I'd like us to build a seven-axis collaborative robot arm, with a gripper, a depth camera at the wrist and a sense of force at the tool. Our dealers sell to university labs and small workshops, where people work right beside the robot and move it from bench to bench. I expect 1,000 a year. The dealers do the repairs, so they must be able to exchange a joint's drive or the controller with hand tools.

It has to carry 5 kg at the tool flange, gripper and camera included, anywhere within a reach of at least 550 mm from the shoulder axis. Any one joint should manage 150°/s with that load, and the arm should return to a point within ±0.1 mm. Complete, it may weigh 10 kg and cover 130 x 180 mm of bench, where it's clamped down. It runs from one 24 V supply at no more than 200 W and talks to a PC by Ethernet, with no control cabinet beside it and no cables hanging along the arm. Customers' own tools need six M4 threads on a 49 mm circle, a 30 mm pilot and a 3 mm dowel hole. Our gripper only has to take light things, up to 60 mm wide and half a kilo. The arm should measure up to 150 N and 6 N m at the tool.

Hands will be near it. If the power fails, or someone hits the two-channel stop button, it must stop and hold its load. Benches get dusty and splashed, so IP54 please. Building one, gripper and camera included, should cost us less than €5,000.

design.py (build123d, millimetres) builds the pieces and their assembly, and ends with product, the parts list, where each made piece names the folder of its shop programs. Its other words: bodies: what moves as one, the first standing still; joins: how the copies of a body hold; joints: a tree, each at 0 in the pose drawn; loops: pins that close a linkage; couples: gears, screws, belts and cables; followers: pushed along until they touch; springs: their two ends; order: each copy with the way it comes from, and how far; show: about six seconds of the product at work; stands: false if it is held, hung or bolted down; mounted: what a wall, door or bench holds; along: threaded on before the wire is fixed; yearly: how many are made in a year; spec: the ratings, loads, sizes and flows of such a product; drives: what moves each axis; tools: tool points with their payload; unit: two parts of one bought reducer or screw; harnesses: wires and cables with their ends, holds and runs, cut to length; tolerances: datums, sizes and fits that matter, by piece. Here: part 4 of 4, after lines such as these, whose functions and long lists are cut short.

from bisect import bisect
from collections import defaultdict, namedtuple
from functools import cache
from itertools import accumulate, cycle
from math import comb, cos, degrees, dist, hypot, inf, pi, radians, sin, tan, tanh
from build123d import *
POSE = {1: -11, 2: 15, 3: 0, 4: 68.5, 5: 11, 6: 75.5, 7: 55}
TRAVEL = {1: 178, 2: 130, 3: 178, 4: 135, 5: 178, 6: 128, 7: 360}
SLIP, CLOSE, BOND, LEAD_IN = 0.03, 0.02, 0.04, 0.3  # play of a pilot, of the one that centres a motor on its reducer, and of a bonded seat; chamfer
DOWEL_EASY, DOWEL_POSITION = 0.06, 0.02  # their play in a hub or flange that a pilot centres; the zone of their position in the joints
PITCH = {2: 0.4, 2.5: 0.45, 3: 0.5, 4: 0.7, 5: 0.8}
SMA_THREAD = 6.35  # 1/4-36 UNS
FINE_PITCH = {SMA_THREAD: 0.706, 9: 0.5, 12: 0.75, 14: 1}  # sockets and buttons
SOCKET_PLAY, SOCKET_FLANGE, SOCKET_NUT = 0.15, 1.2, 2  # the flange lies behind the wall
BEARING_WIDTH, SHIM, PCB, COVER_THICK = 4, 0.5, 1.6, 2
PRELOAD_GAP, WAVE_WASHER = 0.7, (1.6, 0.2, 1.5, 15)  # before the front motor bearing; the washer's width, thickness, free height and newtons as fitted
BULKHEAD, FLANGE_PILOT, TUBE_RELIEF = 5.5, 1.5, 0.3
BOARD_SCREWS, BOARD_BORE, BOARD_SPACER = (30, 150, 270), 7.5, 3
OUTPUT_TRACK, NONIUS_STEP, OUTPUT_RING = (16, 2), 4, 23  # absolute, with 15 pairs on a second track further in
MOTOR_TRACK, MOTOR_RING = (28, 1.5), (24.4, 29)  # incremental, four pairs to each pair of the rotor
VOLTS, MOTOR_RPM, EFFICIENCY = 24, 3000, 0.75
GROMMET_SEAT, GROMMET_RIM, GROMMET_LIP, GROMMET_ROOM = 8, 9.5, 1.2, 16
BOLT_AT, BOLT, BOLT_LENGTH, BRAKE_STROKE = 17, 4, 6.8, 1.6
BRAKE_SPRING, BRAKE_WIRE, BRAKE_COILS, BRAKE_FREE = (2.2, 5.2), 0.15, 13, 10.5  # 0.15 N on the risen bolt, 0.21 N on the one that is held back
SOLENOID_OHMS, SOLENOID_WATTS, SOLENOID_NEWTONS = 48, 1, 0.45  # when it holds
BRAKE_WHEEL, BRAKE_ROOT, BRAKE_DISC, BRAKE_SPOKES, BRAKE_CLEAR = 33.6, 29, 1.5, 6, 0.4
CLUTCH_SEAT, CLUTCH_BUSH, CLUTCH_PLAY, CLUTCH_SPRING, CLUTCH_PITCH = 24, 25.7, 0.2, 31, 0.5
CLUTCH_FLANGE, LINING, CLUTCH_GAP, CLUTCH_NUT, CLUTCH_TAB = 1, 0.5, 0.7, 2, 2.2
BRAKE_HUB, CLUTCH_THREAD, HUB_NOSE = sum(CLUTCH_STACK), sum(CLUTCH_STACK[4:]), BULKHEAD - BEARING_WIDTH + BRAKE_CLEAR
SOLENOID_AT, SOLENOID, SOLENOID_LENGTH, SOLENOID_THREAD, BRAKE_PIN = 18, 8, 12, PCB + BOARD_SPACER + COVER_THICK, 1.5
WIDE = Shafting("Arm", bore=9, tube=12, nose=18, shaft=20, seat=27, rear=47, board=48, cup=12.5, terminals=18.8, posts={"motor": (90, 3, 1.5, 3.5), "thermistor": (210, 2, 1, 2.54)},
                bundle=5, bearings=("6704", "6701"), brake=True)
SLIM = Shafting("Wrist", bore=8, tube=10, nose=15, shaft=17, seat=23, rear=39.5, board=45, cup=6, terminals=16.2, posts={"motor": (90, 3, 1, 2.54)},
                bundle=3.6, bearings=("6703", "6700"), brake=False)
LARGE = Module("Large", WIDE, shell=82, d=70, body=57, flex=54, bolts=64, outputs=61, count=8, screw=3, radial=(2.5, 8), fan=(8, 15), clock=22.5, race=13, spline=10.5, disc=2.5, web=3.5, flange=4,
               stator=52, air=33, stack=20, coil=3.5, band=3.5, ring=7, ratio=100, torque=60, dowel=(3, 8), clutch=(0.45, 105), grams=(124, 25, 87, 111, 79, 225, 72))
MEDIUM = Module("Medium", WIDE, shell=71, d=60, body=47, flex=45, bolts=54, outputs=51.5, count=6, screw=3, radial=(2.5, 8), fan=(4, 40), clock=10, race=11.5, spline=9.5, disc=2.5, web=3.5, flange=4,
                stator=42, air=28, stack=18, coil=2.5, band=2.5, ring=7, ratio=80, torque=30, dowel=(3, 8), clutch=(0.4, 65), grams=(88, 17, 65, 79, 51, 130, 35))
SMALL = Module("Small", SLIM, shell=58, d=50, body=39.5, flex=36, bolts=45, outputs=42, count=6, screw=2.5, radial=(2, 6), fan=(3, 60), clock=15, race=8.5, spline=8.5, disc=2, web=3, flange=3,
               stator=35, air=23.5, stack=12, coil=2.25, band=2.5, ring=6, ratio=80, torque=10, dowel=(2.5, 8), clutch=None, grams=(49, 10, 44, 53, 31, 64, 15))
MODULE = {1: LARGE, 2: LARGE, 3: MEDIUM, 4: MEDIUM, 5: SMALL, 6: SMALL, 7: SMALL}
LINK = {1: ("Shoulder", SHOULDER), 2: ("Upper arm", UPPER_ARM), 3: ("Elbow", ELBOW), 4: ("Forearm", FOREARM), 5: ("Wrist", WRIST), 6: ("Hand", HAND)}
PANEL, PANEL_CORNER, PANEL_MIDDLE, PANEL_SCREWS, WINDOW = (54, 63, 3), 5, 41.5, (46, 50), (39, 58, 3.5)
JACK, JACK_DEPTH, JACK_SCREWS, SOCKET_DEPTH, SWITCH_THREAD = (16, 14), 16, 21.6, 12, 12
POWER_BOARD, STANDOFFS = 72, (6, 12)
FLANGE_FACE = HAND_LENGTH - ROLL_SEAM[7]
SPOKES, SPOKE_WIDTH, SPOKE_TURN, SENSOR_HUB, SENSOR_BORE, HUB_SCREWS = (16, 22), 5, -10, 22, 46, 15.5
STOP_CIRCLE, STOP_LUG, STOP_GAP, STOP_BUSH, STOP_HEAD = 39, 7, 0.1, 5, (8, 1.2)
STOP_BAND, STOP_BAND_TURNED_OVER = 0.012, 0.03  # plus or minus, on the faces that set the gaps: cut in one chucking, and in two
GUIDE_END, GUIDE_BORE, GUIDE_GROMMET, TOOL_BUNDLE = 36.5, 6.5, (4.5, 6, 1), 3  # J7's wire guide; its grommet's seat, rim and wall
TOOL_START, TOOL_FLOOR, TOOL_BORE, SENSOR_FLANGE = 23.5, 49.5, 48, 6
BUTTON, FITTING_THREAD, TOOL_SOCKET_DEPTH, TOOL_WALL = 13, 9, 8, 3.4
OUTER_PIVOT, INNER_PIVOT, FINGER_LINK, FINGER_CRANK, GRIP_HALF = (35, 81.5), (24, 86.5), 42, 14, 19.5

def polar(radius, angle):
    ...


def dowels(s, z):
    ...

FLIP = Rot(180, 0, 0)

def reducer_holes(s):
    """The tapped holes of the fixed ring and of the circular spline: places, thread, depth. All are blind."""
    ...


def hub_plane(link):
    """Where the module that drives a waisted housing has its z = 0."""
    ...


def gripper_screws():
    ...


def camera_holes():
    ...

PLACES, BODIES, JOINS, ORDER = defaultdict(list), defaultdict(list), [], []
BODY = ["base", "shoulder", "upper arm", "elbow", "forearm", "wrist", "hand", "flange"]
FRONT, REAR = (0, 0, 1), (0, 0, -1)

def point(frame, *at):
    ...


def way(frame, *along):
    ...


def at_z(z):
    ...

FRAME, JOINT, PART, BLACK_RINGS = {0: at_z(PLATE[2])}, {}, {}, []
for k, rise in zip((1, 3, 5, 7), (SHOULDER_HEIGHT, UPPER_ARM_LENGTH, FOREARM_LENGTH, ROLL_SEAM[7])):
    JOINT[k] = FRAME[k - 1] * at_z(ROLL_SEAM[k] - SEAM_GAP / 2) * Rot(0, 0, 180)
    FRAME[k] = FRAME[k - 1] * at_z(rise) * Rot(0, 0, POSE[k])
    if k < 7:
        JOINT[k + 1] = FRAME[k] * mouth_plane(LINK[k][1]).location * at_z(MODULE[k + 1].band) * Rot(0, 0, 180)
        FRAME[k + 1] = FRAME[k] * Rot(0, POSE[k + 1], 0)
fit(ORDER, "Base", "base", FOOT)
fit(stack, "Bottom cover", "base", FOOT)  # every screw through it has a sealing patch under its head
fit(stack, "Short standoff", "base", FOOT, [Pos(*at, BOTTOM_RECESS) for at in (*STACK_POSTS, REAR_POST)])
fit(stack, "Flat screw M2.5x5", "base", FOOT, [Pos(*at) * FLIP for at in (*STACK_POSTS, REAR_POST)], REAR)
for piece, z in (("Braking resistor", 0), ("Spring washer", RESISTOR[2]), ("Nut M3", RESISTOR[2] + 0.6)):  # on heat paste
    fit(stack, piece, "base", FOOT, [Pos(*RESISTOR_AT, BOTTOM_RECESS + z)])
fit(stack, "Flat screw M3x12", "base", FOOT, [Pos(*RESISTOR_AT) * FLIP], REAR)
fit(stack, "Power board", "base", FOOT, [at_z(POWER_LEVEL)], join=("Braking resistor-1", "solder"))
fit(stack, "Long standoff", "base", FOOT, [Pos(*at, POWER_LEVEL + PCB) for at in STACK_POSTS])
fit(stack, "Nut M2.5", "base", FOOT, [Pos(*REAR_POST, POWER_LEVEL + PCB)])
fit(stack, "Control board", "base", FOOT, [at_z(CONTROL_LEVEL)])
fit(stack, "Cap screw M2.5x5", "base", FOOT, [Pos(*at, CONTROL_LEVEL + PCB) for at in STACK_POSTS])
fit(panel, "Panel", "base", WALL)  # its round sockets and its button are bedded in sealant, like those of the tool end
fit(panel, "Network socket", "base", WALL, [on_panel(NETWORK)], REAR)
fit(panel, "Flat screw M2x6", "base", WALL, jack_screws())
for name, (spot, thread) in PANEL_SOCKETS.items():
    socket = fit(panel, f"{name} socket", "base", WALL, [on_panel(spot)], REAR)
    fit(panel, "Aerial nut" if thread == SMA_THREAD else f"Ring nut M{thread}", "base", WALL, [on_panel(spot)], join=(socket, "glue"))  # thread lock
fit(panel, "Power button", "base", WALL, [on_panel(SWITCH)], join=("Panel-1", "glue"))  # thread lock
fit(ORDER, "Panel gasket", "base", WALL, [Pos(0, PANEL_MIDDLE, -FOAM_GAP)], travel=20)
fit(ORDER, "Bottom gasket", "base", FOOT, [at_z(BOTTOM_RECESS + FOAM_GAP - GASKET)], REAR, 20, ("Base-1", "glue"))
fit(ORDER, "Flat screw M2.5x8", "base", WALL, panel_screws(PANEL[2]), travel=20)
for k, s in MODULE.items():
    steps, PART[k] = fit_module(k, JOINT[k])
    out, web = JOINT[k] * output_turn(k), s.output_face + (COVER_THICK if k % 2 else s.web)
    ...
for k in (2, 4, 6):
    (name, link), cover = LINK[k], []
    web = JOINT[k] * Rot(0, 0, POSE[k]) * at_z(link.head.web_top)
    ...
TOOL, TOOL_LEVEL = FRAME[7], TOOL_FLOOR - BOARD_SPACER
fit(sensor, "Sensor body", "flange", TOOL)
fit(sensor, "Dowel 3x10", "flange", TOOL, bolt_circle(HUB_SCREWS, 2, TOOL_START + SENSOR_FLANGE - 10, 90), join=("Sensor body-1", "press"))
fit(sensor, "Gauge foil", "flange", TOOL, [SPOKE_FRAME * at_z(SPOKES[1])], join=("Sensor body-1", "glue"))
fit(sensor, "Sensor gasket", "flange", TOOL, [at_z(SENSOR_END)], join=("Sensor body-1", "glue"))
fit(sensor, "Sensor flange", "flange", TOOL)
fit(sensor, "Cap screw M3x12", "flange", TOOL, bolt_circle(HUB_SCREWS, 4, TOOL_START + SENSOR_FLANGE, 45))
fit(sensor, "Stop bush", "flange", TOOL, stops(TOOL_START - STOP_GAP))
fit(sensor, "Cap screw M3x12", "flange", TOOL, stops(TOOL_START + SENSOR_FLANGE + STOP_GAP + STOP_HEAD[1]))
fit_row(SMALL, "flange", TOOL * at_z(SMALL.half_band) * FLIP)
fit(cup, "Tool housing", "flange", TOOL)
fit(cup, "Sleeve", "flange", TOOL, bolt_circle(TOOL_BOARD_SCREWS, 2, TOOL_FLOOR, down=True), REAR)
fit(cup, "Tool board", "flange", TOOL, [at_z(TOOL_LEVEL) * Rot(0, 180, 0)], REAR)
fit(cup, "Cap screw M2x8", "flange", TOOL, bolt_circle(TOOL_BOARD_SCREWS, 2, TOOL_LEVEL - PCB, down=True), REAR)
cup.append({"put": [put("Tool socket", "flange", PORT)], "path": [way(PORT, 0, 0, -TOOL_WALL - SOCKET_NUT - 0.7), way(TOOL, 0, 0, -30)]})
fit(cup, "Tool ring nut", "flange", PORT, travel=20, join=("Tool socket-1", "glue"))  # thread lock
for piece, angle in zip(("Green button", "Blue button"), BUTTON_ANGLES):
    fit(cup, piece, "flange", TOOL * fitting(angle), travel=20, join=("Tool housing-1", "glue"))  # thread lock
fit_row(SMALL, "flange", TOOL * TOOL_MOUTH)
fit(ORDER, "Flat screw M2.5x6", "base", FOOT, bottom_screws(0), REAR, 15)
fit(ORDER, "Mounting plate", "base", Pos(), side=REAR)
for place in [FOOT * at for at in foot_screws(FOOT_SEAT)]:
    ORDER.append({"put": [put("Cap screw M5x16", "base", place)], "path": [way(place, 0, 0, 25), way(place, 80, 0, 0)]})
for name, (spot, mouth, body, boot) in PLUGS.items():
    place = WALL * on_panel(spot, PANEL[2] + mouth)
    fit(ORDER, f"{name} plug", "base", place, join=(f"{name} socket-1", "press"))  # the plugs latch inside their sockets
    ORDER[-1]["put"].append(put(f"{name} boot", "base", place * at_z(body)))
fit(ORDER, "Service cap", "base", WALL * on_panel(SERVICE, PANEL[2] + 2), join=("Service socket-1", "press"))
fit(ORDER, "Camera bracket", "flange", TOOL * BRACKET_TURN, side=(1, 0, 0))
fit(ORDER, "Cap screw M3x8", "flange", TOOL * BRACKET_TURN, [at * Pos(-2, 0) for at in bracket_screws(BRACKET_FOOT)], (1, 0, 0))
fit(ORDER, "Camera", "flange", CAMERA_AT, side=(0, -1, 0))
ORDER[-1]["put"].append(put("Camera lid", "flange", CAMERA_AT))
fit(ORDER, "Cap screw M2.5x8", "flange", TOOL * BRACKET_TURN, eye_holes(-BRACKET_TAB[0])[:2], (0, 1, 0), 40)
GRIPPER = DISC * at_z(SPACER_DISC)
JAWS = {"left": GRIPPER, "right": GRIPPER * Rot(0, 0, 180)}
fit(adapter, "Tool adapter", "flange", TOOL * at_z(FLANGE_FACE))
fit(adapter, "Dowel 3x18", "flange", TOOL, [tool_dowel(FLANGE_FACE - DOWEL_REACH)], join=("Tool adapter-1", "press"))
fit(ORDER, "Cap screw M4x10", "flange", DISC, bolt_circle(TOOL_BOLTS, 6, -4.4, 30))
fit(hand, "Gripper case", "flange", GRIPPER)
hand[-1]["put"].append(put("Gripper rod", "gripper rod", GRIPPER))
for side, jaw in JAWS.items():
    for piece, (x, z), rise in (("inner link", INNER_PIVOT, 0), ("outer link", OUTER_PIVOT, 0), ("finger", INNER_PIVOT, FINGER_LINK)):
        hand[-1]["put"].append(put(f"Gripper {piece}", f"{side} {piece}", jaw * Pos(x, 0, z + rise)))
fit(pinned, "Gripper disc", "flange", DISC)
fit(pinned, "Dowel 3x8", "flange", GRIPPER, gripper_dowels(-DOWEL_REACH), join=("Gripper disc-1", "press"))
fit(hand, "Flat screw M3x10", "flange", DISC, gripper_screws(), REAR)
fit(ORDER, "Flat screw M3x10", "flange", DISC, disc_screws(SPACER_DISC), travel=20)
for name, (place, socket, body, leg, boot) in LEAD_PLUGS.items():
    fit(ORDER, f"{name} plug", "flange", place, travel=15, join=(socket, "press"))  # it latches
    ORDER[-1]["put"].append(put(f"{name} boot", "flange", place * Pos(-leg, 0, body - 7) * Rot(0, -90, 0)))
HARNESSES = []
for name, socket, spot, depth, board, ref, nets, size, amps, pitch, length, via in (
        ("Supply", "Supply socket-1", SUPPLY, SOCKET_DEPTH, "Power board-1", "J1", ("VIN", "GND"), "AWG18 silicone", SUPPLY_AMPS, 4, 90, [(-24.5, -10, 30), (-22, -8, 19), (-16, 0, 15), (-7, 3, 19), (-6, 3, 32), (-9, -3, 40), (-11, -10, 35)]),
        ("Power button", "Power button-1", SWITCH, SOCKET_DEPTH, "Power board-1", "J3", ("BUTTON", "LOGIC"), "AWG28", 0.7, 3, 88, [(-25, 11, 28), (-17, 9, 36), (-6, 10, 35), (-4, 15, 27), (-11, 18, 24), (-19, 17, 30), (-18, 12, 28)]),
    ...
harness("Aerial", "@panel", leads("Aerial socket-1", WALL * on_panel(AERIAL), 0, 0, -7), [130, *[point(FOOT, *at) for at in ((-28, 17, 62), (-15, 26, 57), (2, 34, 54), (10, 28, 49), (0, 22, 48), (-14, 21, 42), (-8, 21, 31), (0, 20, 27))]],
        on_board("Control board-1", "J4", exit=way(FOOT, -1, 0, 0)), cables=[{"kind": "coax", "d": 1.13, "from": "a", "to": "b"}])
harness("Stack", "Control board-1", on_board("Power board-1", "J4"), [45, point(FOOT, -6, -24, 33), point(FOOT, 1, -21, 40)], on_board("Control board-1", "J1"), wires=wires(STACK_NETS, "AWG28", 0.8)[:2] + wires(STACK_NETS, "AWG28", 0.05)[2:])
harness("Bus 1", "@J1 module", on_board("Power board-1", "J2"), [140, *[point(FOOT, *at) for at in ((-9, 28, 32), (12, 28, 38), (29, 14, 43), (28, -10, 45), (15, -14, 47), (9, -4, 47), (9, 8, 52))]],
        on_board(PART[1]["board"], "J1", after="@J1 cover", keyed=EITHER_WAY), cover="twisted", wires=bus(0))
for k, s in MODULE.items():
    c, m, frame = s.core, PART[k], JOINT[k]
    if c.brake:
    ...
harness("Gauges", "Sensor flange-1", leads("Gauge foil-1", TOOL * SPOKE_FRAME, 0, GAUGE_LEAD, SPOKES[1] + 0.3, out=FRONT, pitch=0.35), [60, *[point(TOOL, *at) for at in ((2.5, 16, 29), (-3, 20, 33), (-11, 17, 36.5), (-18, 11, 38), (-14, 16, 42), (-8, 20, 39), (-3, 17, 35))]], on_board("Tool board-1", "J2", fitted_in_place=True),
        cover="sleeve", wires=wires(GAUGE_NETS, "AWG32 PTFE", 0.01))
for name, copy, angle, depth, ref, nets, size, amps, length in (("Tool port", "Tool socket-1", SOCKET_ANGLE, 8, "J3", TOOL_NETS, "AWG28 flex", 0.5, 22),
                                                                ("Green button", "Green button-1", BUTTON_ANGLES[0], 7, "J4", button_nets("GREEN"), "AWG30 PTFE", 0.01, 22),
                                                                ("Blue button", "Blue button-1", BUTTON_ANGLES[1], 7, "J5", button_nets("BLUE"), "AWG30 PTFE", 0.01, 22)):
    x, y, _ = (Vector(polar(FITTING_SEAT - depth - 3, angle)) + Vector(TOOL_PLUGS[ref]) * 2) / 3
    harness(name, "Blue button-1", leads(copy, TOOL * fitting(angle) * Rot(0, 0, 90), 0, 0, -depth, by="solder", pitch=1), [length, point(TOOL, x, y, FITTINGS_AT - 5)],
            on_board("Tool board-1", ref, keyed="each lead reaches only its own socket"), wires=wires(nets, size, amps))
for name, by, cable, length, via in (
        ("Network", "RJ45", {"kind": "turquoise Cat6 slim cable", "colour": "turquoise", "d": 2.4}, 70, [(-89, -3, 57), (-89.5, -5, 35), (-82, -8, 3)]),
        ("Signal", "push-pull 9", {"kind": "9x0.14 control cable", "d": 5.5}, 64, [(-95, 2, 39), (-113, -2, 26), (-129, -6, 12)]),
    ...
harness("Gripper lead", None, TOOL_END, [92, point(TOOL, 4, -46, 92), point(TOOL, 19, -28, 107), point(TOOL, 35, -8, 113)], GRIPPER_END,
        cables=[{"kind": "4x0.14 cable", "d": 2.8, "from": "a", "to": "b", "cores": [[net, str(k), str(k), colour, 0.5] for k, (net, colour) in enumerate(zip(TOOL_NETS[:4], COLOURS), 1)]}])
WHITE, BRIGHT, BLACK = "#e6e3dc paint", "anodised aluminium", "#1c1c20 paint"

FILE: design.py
WROUGHT, STRONG, CAST = "aluminium 6061-T6", "aluminium 7075-T6", "aluminium A356"  # the castings are A356-T6, solution treated and aged before they are machined
PIECES = {}


def made(name, material, finish, **more):
    PIECES[name] = {"folder": name.lower().replace(" ", "_"), "material": material, "finish": finish, **more}


def bought(name, what, material, finish, grams, **more):
    PIECES[name] = {"bought": what, "material": material, "finish": finish, "grams": grams, **more}


def threads(places, d, depth, male=False, pitch=None):
    return [{"male": male, "d": d, "pitch": pitch or PITCH[d], "from": point(at, 0, 0, 0), "to": point(at, 0, 0, -depth)} for at in places]


made("Base", CAST, WHITE)
for k, (name, link) in LINK.items():
    made(f"{name} housing", CAST, WHITE)
    if k % 2 == 0:
        made(f"{name} cover", "ABS", "#e6e3dc plastic")

for s in (LARGE, MEDIUM, SMALL):
    for part in ("motor housing", "rear housing", "stop band"):
        made(f"{s.name} {part}", WROUGHT, BRIGHT)
    made(f"{s.name} grommet plate", "aluminium 5052-H32", BRIGHT)
    for part in ("motor shaft", "output shaft"):
        made(f"{s.name} {part}", STRONG, BRIGHT)
    made(f"{s.name} rotor spacer", WROUGHT, "aluminium")
    made(f"{s.name} shield", "electrical steel M400-50A", "steel")
    made(f"{s.name} black ring", "silicone", "black rubber")
    reducer = f"strain wave reducer {s.ratio}:1 with the flexspline held, {2 * s.ratio - 2} and {2 * s.ratio} teeth of module {s.flex / (2 * s.ratio):.3g}, {s.torque} N m, {s.d} mm, hollow, with sealed crossed roller output bearing"
    for part, grams in zip(("reducer outer ring", "reducer inner ring", "flexspline", "circular spline", "wave generator"), s.grams):
        bought(f"{s.name} {part}", reducer, "alloy steel 42CrMo4", "steel", grams, threads=[t for holes in reducer_holes(s).get(part.removeprefix("reducer "), []) for t in threads(*holes)])
    motor = f"frameless torque motor {s.stator} x {s.stack}, {VOLTS} V, {s.motor_torque:.2f} N m, {MOTOR_RPM} rpm, with terminal pins" + " and a 10k thermistor in the winding" * ("thermistor" in s.core.posts)
    bought(f"{s.name} stator", motor, "electrical steel M270-35A", "copper", s.grams[5])
    bought(f"{s.name} rotor", motor, "steel", "blackened steel", s.grams[6])
    if s.clutch:
        bought(f"{s.name} disc spring", "slip clutch disc spring {} x {} x {}, {} N as fitted".format(CLUTCH_SPRING, CLUTCH_SEAT + CLUTCH_PLAY, *s.clutch), "spring steel", "blackened steel", 1.1)
for c, grams in ((WIDE, (2, 3.9, 1.2, 2, 4.4, 3.7)), (SLIM, (1.6, 2.5, 0.8, 1.1, 6.2, 4))):
    made(f"{c.name} shaft seal", "PTFE", "white plastic")
    made(f"{c.name} seal retainer", "stainless steel 304", "stainless steel")
    made(f"{c.name} module cover", "aluminium 5052-H32", BRIGHT)
    made(f"{c.name} drive board", "FR4", "green plastic")
    for number, size, weights in zip(c.bearings, ((c.shaft, c.seat), (c.tube, c.nose)), (grams[:2], grams[2:4])):
        for which, weight in zip(("inner", "outer"), weights):
            bought(f"Bearing {number} {which} ring", f"thin-section ball bearing {number}-2RS, {size[0]} x {size[1]} x {BEARING_WIDTH}", "bearing steel 100Cr6", "steel", weight)
    bought(f"{c.name} motor magnet", f"multipole encoder ring {MOTOR_RING[1]} x {c.shaft} on a steel cup, {MOTOR_TRACK[0]} pole pairs of {MOTOR_TRACK[1]} mm poles, axial", "ferrite", "dark grey plastic", grams[4])
    bought(f"{c.name} output magnet", f"nonius encoder ring {OUTPUT_RING} x {c.tube} on a steel disc, {OUTPUT_TRACK[0]} and {OUTPUT_TRACK[0] - 1} pole pairs, {OUTPUT_TRACK[1]} mm poles, axial", "ferrite", "dark grey plastic", grams[5])
    for use, t in c.posts.items():
        bought(f"{c.name} {use} socket", f"board socket for {t.count} pins of {t.pin} mm, {t.pitch} pitch, {20 if t.pin > 1 else 8} A", "PBT-GF30", "black plastic", 0.9 if t.pin > 1 else 0.3)
    bought(f"{c.name} wave washer", "wave spring washer for a {0} mm bearing seat, {2} thick, {3} high when free, {4} N as fitted".format(c.seat, *WAVE_WASHER), "spring steel", "blackened steel", 0.2, flexible=True)
    bought(f"{c.name} grommet", f"slit rubber grommet {c.bundle} x {GROMMET_SEAT}", "rubber", "black rubber", 0.3)
for name, seat, grams in (("Tool grommet", GROMMET_SEAT, 0.3), ("Guide grommet", GUIDE_GROMMET[0], 0.1)):
    bought(name, f"slit rubber grommet {TOOL_BUNDLE} x {seat}", "rubber", "black rubber", grams)
made("Brake wheel", "alloy steel 42CrMo4", "blackened steel")
made("Brake hub", "steel C45", "blackened steel", threads=threads([at_z(BRAKE_HUB)], CLUTCH_SEAT, CLUTCH_THREAD, True, CLUTCH_PITCH))
made("Brake nut", "steel C45", "blackened steel", threads=threads([at_z(CLUTCH_NUT)], CLUTCH_SEAT, CLUTCH_NUT, False, CLUTCH_PITCH))
made("Brake bolt", "tool steel O1", "steel")
made("Clutch bush", "phosphor bronze", "bronze")
made("Clutch washer", "stainless steel 304", "stainless steel")
bought("Clutch lining", f"friction washer {BRAKE_ROOT} x {CLUTCH_SEAT + CLUTCH_PLAY} x {LINING}, resin-bonded lining, friction 0.4 dry", "phenolic laminate", "#5a4a3a plastic", 0.2)
for name in ("Panel gasket", "Bottom gasket", "Sensor gasket"):
    made(name, "foam", "black rubber")
made("Heat pad", "silicone", "#8fa3b8 plastic")
made("Brake spring", "stainless steel 304", "stainless steel")
for name, grams in (("Brake solenoid", 4.5), ("Brake pin", 0.7)):
    bought(name, f"tubular push solenoid 8 x 12 with collar, {SOLENOID_OHMS} ohm, {SOLENOID_NEWTONS} N at {SOLENOID_WATTS} W held, 24 V for 50 ms to pull in", "steel", "steel", grams, threads=threads([Pos()], SOLENOID, SOLENOID_THREAD, True, 0.5) if grams > 1 else [])
made("Stop bush", "stainless steel 303", "stainless steel")
for name in ("Mounting plate", "Sensor flange", "Wire guide", "Tool adapter", "Tool housing"):
    made(name, WROUGHT, BRIGHT)
for name in ("Sensor body", "Camera bracket"):
    made(name, STRONG, BRIGHT)
made("Bottom cover", "aluminium 5052-H32", BRIGHT)
made("Panel", "aluminium 5052-H32", "#23243a paint")
made("Gripper disc", "phenolic laminate", "#7a6350 plastic")
for name in ("Power board", "Control board", "Tool board"):
    made(name, "FR4", "green plastic")
bought("Gauge foil", "strain gauge foil, six full bridges of 1 kohm, with leads", "PET", "#c07a20 plastic", 0.3)
bought("Braking resistor", "thick film power resistor TO-247, insulated, 4.7 ohm 100 W", "PPS-GF40", "black plastic", 3.5)
bought("Spring washer", "conical spring washer DIN 6796 M3", "spring steel", "blackened steel", 0.1)
bought("Network socket", "RJ45 panel socket with leads", "PBT-GF30", "steel", 6, threads=threads([Pos(x * JACK_SCREWS / 2, 0, -PANEL[2]) for x in (-1, 1)], 2, 4))
for name, what, finish, grams, d, top, length in (
        ("Aerial", "SMA bulkhead socket with two flats and pigtail", "brass", 2.6, SMA_THREAD, 8, 8 + PANEL[2]),
        ("Supply", "push-pull panel socket M14 with two flats, 2 poles, 25 A", "chrome", 13, 14, SOCKET_NUT, SOCKET_NUT + PANEL[2]),
        ("Signal", "push-pull panel socket M9 with two flats, 9 poles, 2 A", "chrome", 5.5, 9, SOCKET_NUT, SOCKET_NUT + PANEL[2]),
        ("Service", "push-pull panel socket M9 with two flats, 4 poles, for USB", "chrome", 5.5, 9, SOCKET_NUT, SOCKET_NUT + PANEL[2]),
        ("Tool", "push-pull panel socket M9 with two flats, 6 poles, 2.5 A", BLACK, 3.5, FITTING_THREAD, SOCKET_NUT, SOCKET_NUT + TOOL_WALL)):
    bought(f"{name} socket", f"{what}, sealed", "brass C360", finish, grams, threads=threads([at_z(top)], d, length, True, FINE_PITCH[d]))
for name, what, finish, grams, d in (("Aerial nut", "SMA panel nut 1/4-36", "brass", 0.4, SMA_THREAD), ("Ring nut M14", "slotted ring nut M14 x 1", "chrome", 1.1, 14),
                                     ("Ring nut M9", "slotted ring nut M9 x 0.5", "chrome", 0.5, 9), ("Tool ring nut", "slotted ring nut M9 x 0.5, black", BLACK, 0.5, FITTING_THREAD)):
    bought(name, what, "brass C360", finish, grams, threads=threads([at_z(SOCKET_NUT)], d, SOCKET_NUT, False, FINE_PITCH[d]))
bought("Service cap", "dust cap for an M9 socket", "PP", "white plastic", 0.7)
bought("Power button", "latching push button M12, 36 V 2 A, sealed", "stainless steel 304", "#2d4f86 plastic", 7, threads=threads([Pos()], SWITCH_THREAD, SOCKET_DEPTH, True, FINE_PITCH[SWITCH_THREAD]))
for name, finish in (("Green button", "#7df2d8 plastic"), ("Blue button", "#6fa8f0 plastic")):
    bought(name, f"lit push button M9, {name.split()[0].lower()}, 3.3 V, sealed", "PC", finish, 2, threads=threads([Pos()], FITTING_THREAD, 7, True, 0.5))
for name, what, finish, boot, grams in (("Network", "RJ45 plug with latch guard and boot", "#34507a plastic", "#e4dccb plastic", 4), ("Signal", "push-pull plug, 9 poles, with boot", BLACK, "black rubber", 8),
                                        ("Supply", "push-pull plug, 2 poles, 25 A, with boot", "steel", "black rubber", 28), ("Tool", "angled push-pull plug, 6 poles, with boot", "chrome", "black rubber", 14),
                                        ("Gripper", "angled push-pull plug, 6 poles, with short boot", "steel", "grey plastic", 9)):
    bought(f"{name} plug", what, "PC" if name == "Network" else "brass C360", finish, grams)
    bought(f"{name} boot", what, "PVC", boot, 0.1 if name == "Gripper" else 1)
bought("Camera", "stereo depth camera, USB 5 V 2 W", "aluminium A380", "#a3a09c paint", 95, threads=threads(camera_holes(), 2.5, 5))
bought("Camera lid", "stereo depth camera, USB 5 V 2 W", "PC", "black plastic", 4)
for part, grams in (("case", 150), ("rod", 13), ("inner link", 13), ("outer link", 13), ("finger", 8)):
    bought(f"Gripper {part}", "electric two-finger linkage gripper with linear servo actuator, 70 mm, 20 N, 24 V 12 W", WROUGHT, BLACK, grams, threads=threads(gripper_screws(), 3, 6) if part == "case" else [])
bought("Short standoff", "hexagon standoff M2.5 x 6, male-female", "brass C360", "brass", 1, threads=threads([FLIP], 2.5, STANDOFFS[0] - 2) + threads([at_z(STANDOFFS[0] + 6)], 2.5, 6, True))
bought("Long standoff", "hexagon standoff M2.5 x 12, tapped through", "brass C360", "brass", 1.7, threads=threads([FLIP], 2.5, STANDOFFS[1]))
bought("Sleeve", f"spacer sleeve 2.2 x 4 x {BOARD_SPACER}", "brass C360", "brass", 0.3)
bought("Key", "parallel key 2 x 2 x 5, round ends", "steel C45", "steel", 0.15)
for name in PLACES:
    for kind, standard in (("Cap screw ", "ISO4762 {}"), ("Flat screw ", "ISO10642 {}"), ("Nut ", "ISO4032 {}"), ("Dowel ", "ISO2338 {}"), ("O ring ", "ORING {}x1")):
        if name.startswith(kind):
            PIECES[name] = {"bought": standard.format(name.removeprefix(kind))}


def joint(name, kind, on, moves, frame, axis=FRONT, **more):
    return {"name": name, "type": kind, "on": on, "moves": moves, "at": point(frame, 0, 0, 0), "axis": way(frame, *axis), **more}


def dowelled(s, z, seat, pilot, frame=Pos()):
    """A joint's two dowel holes at z are reamed in one set-up, and placed from the piece's seat and from the pilot behind it."""
    return {"datums": [point(frame, *polar(s.outputs / 2, 102), seat), point(frame, *polar(pilot / 2, 90), seat - 1)],
            "features": [{"at": point(frame * at, 0, 0, 0), "position": DOWEL_POSITION} for at in dowels(s, z)]}


def placed_from(datums, *faces):
    """Plane faces, each a point on it and its band."""
    return {"datums": datums, "features": [{"at": at, "place": band} for at, band in faces]}


def sensor_seat(pilot):
    """The seat between the sensor's hub and its flange, and their pilot."""
    return [[HUB_SCREWS / 2, 0, TOOL_START + 1], [pilot / 2, 0, TOOL_START + 0.5]]


def beside_stops(z):
    return [point(Pos(), *polar(STOP_CIRCLE / 2 + (STOP_BUSH + STOP_HEAD[0]) / 4, SPOKE_TURN + a), z) for a in range(45, 360, 90)]


BRAKED = [k for k, s in MODULE.items() if s.core.brake]
BOLTS = {k: JOINT[k] * Pos(BOLT_AT, 0, MODULE[k].end + BULKHEAD) for k in BRAKED}
ACROSS = (0, 1, 0)
GRIP_SHUT, GRIP_OPEN = [round((gap / 2 - GRIP_HALF) * FINGER_CRANK / FINGER_LINK, 2) for gap in (0, 70)]  # of the rod

product = {
    "name": "Seven-axis collaborative robot arm with gripper and wrist camera",
    "yearly": 1000,
    "pieces": PIECES,
    "bodies": BODIES,
    "joins": JOINS,
    "tolerances": {
        **{f"{s.name} output shaft": dowelled(s, s.spline + s.disc / 2, s.spline, s.flex - SLIP) for s in (LARGE, MEDIUM, SMALL)},
        **{f"{name} housing": dowelled(link.head, link.head.output_face + link.head.web / 2, link.head.output_face, link.head.d, hub_plane(link).location) for name, link in (LINK[2], LINK[4], LINK[6])},
        # The overload stops stay clear over the force sensor's range, and close before its flexure yields
        "Sensor body": placed_from(sensor_seat(SENSOR_HUB - SLIP), *[(at, STOP_BAND) for at in beside_stops(TOOL_START - STOP_GAP)]),
        "Sensor flange": placed_from(sensor_seat(SENSOR_HUB), (beside_stops(TOOL_START)[0], STOP_BAND), (beside_stops(TOOL_START + SENSOR_FLANGE)[0], STOP_BAND_TURNED_OVER)),
        "Stop bush": placed_from([[STOP_BUSH / 2 - 0.5, 0, 0]], ([STOP_HEAD[0] / 2 - 0.5, 0, SENSOR_FLANGE + 2 * STOP_GAP], STOP_BAND)),
    },
    "joints": [
        *[joint(f"J{k}", "hinge", BODY[k - 1], BODY[k], JOINT[k], range=[-TRAVEL[k] - POSE[k], TRAVEL[k] - POSE[k]]) for k in MODULE],
        *[joint(f"J{k} motor", "hinge", BODY[k - 1], f"J{k} rotor", JOINT[k] * at_z(MODULE[k].bearing)) for k in MODULE],
        *[joint(f"J{k} brake", "slide", BODY[k - 1], f"J{k} brake pin", JOINT[k] * Pos(SOLENOID_AT, 0, MODULE[k].board), REAR, range=[0, BRAKE_STROKE]) for k in BRAKED],
        *[joint(f"J{k} bolt", "slide", BODY[k - 1], f"J{k} brake bolt", BOLTS[k] * at_z(-BULKHEAD / 2), REAR, range=[0, BRAKE_STROKE]) for k in BRAKED],
        joint("grip", "slide", "flange", "gripper rod", GRIPPER * at_z(INNER_PIVOT[1] - 20), range=[GRIP_SHUT, GRIP_OPEN]),
        *[joint(f"{side} {name}", "hinge", on.format(side), f"{side} {moves}", jaw * Pos(x, 0, z + rise), ACROSS) for side, jaw in JAWS.items()
          for name, on, moves, (x, z), rise in (("crank", "flange", "inner link", INNER_PIVOT, 0), ("knuckle", "flange", "outer link", OUTER_PIVOT, 0), ("tip", "{} inner link", "finger", INNER_PIVOT, FINGER_LINK))],
    ],
    "loops": [loop for side, jaw in JAWS.items() for loop in (
        {"between": ["gripper rod", f"{side} inner link"], "type": "slot", "at": point(jaw, INNER_PIVOT[0] - FINGER_CRANK, 0, INNER_PIVOT[1]), "axis": way(jaw, *ACROSS), "along": way(jaw, 1, 0, 0)},
        {"between": [f"{side} outer link", f"{side} finger"], "at": point(jaw, OUTER_PIVOT[0], 0, OUTER_PIVOT[1] + FINGER_LINK), "axis": way(jaw, *ACROSS)})],
    "couples": [{"follows": f"J{k} motor", "drive": f"J{k}", "ratio": s.ratio, "between": [PART[k]["wave generator"], PART[k]["circular spline"]], "unit": True} for k, s in MODULE.items()],
    "followers": [{"joint": f"J{k} bolt", "between": [PART[k]["bolt"], PART[k]["pin"]], "toward": 1} for k in BRAKED],  # its spring keeps each bolt against the solenoid's pin
    "springs": [{"copy": PART[k]["spring"], "from": [BODY[k - 1], point(BOLTS[k], 0, 0, 0)], "to": [f"J{k} brake bolt", point(BOLTS[k], 0, 0, -BRAKE_SPRING[1])]} for k in BRAKED],
    "drives": [  # J5 to J7 have a soft brake: in a stop or without power their phases are shorted, and a load sinks slowly; the gripper's screw locks itself
        *[{"joint": f"J{k}", "by": [PART[k]["stator"], PART[k]["rotor"]], "rated": s.torque, "peak": 2 * s.torque, "speed": s.speed, "brake": s.core.brake} for k, s in MODULE.items()],
        *[{"joint": f"J{k} brake", "by": [PART[k]["solenoid"], PART[k]["pin"]], "rated": SOLENOID_NEWTONS, "peak": 0.7, "speed": 100} for k in BRAKED],
        {"joint": "grip", "by": ["Gripper case-1", "Gripper rod-1"], "rated": 120, "peak": 150, "speed": 12, "brake": True},
    ],
    "tools": [{"on": "Tool housing-1", "at": point(TOOL, 0, 0, FLANGE_FACE), "payload_kg": 5}],  # gripper and camera are part of the 5 kg
    "harnesses": HARNESSES,
    "order": ORDER,
    "show": [
        {"move": {"J1": -35, "J2": 14, "J3": 0, "J4": 12, "J5": -11, "J6": -8, "J7": -55, "grip": GRIP_OPEN}, "seconds": 1.4},
        {"move": {"grip": -1}, "seconds": 0.6},
        {"move": {"J1": 20, "J2": -30, "J3": 35, "J4": -10, "J5": -30, "J6": -25, "J7": 0}, "seconds": 1.3},
        {"move": {"J1": 55, "J2": 10, "J3": -25, "J4": 35, "J5": 15, "J6": -115, "J7": 110}, "seconds": 1.5},
        {"move": {"J1": 0, "J2": 0, "J3": 0, "J4": 0, "J5": 0, "J6": 0, "J7": 0, "grip": 0}, "seconds": 1.5},
    ],
    "stands": False,
    "mounted": ["Mounting plate-1"],  # clamped to the bench; the clamp is no part of the robot
    "spec": {"grams": 8800, "volts": VOLTS, "watts": 200, "mates": [["Tool housing-1", "PCD 49"]]},
}
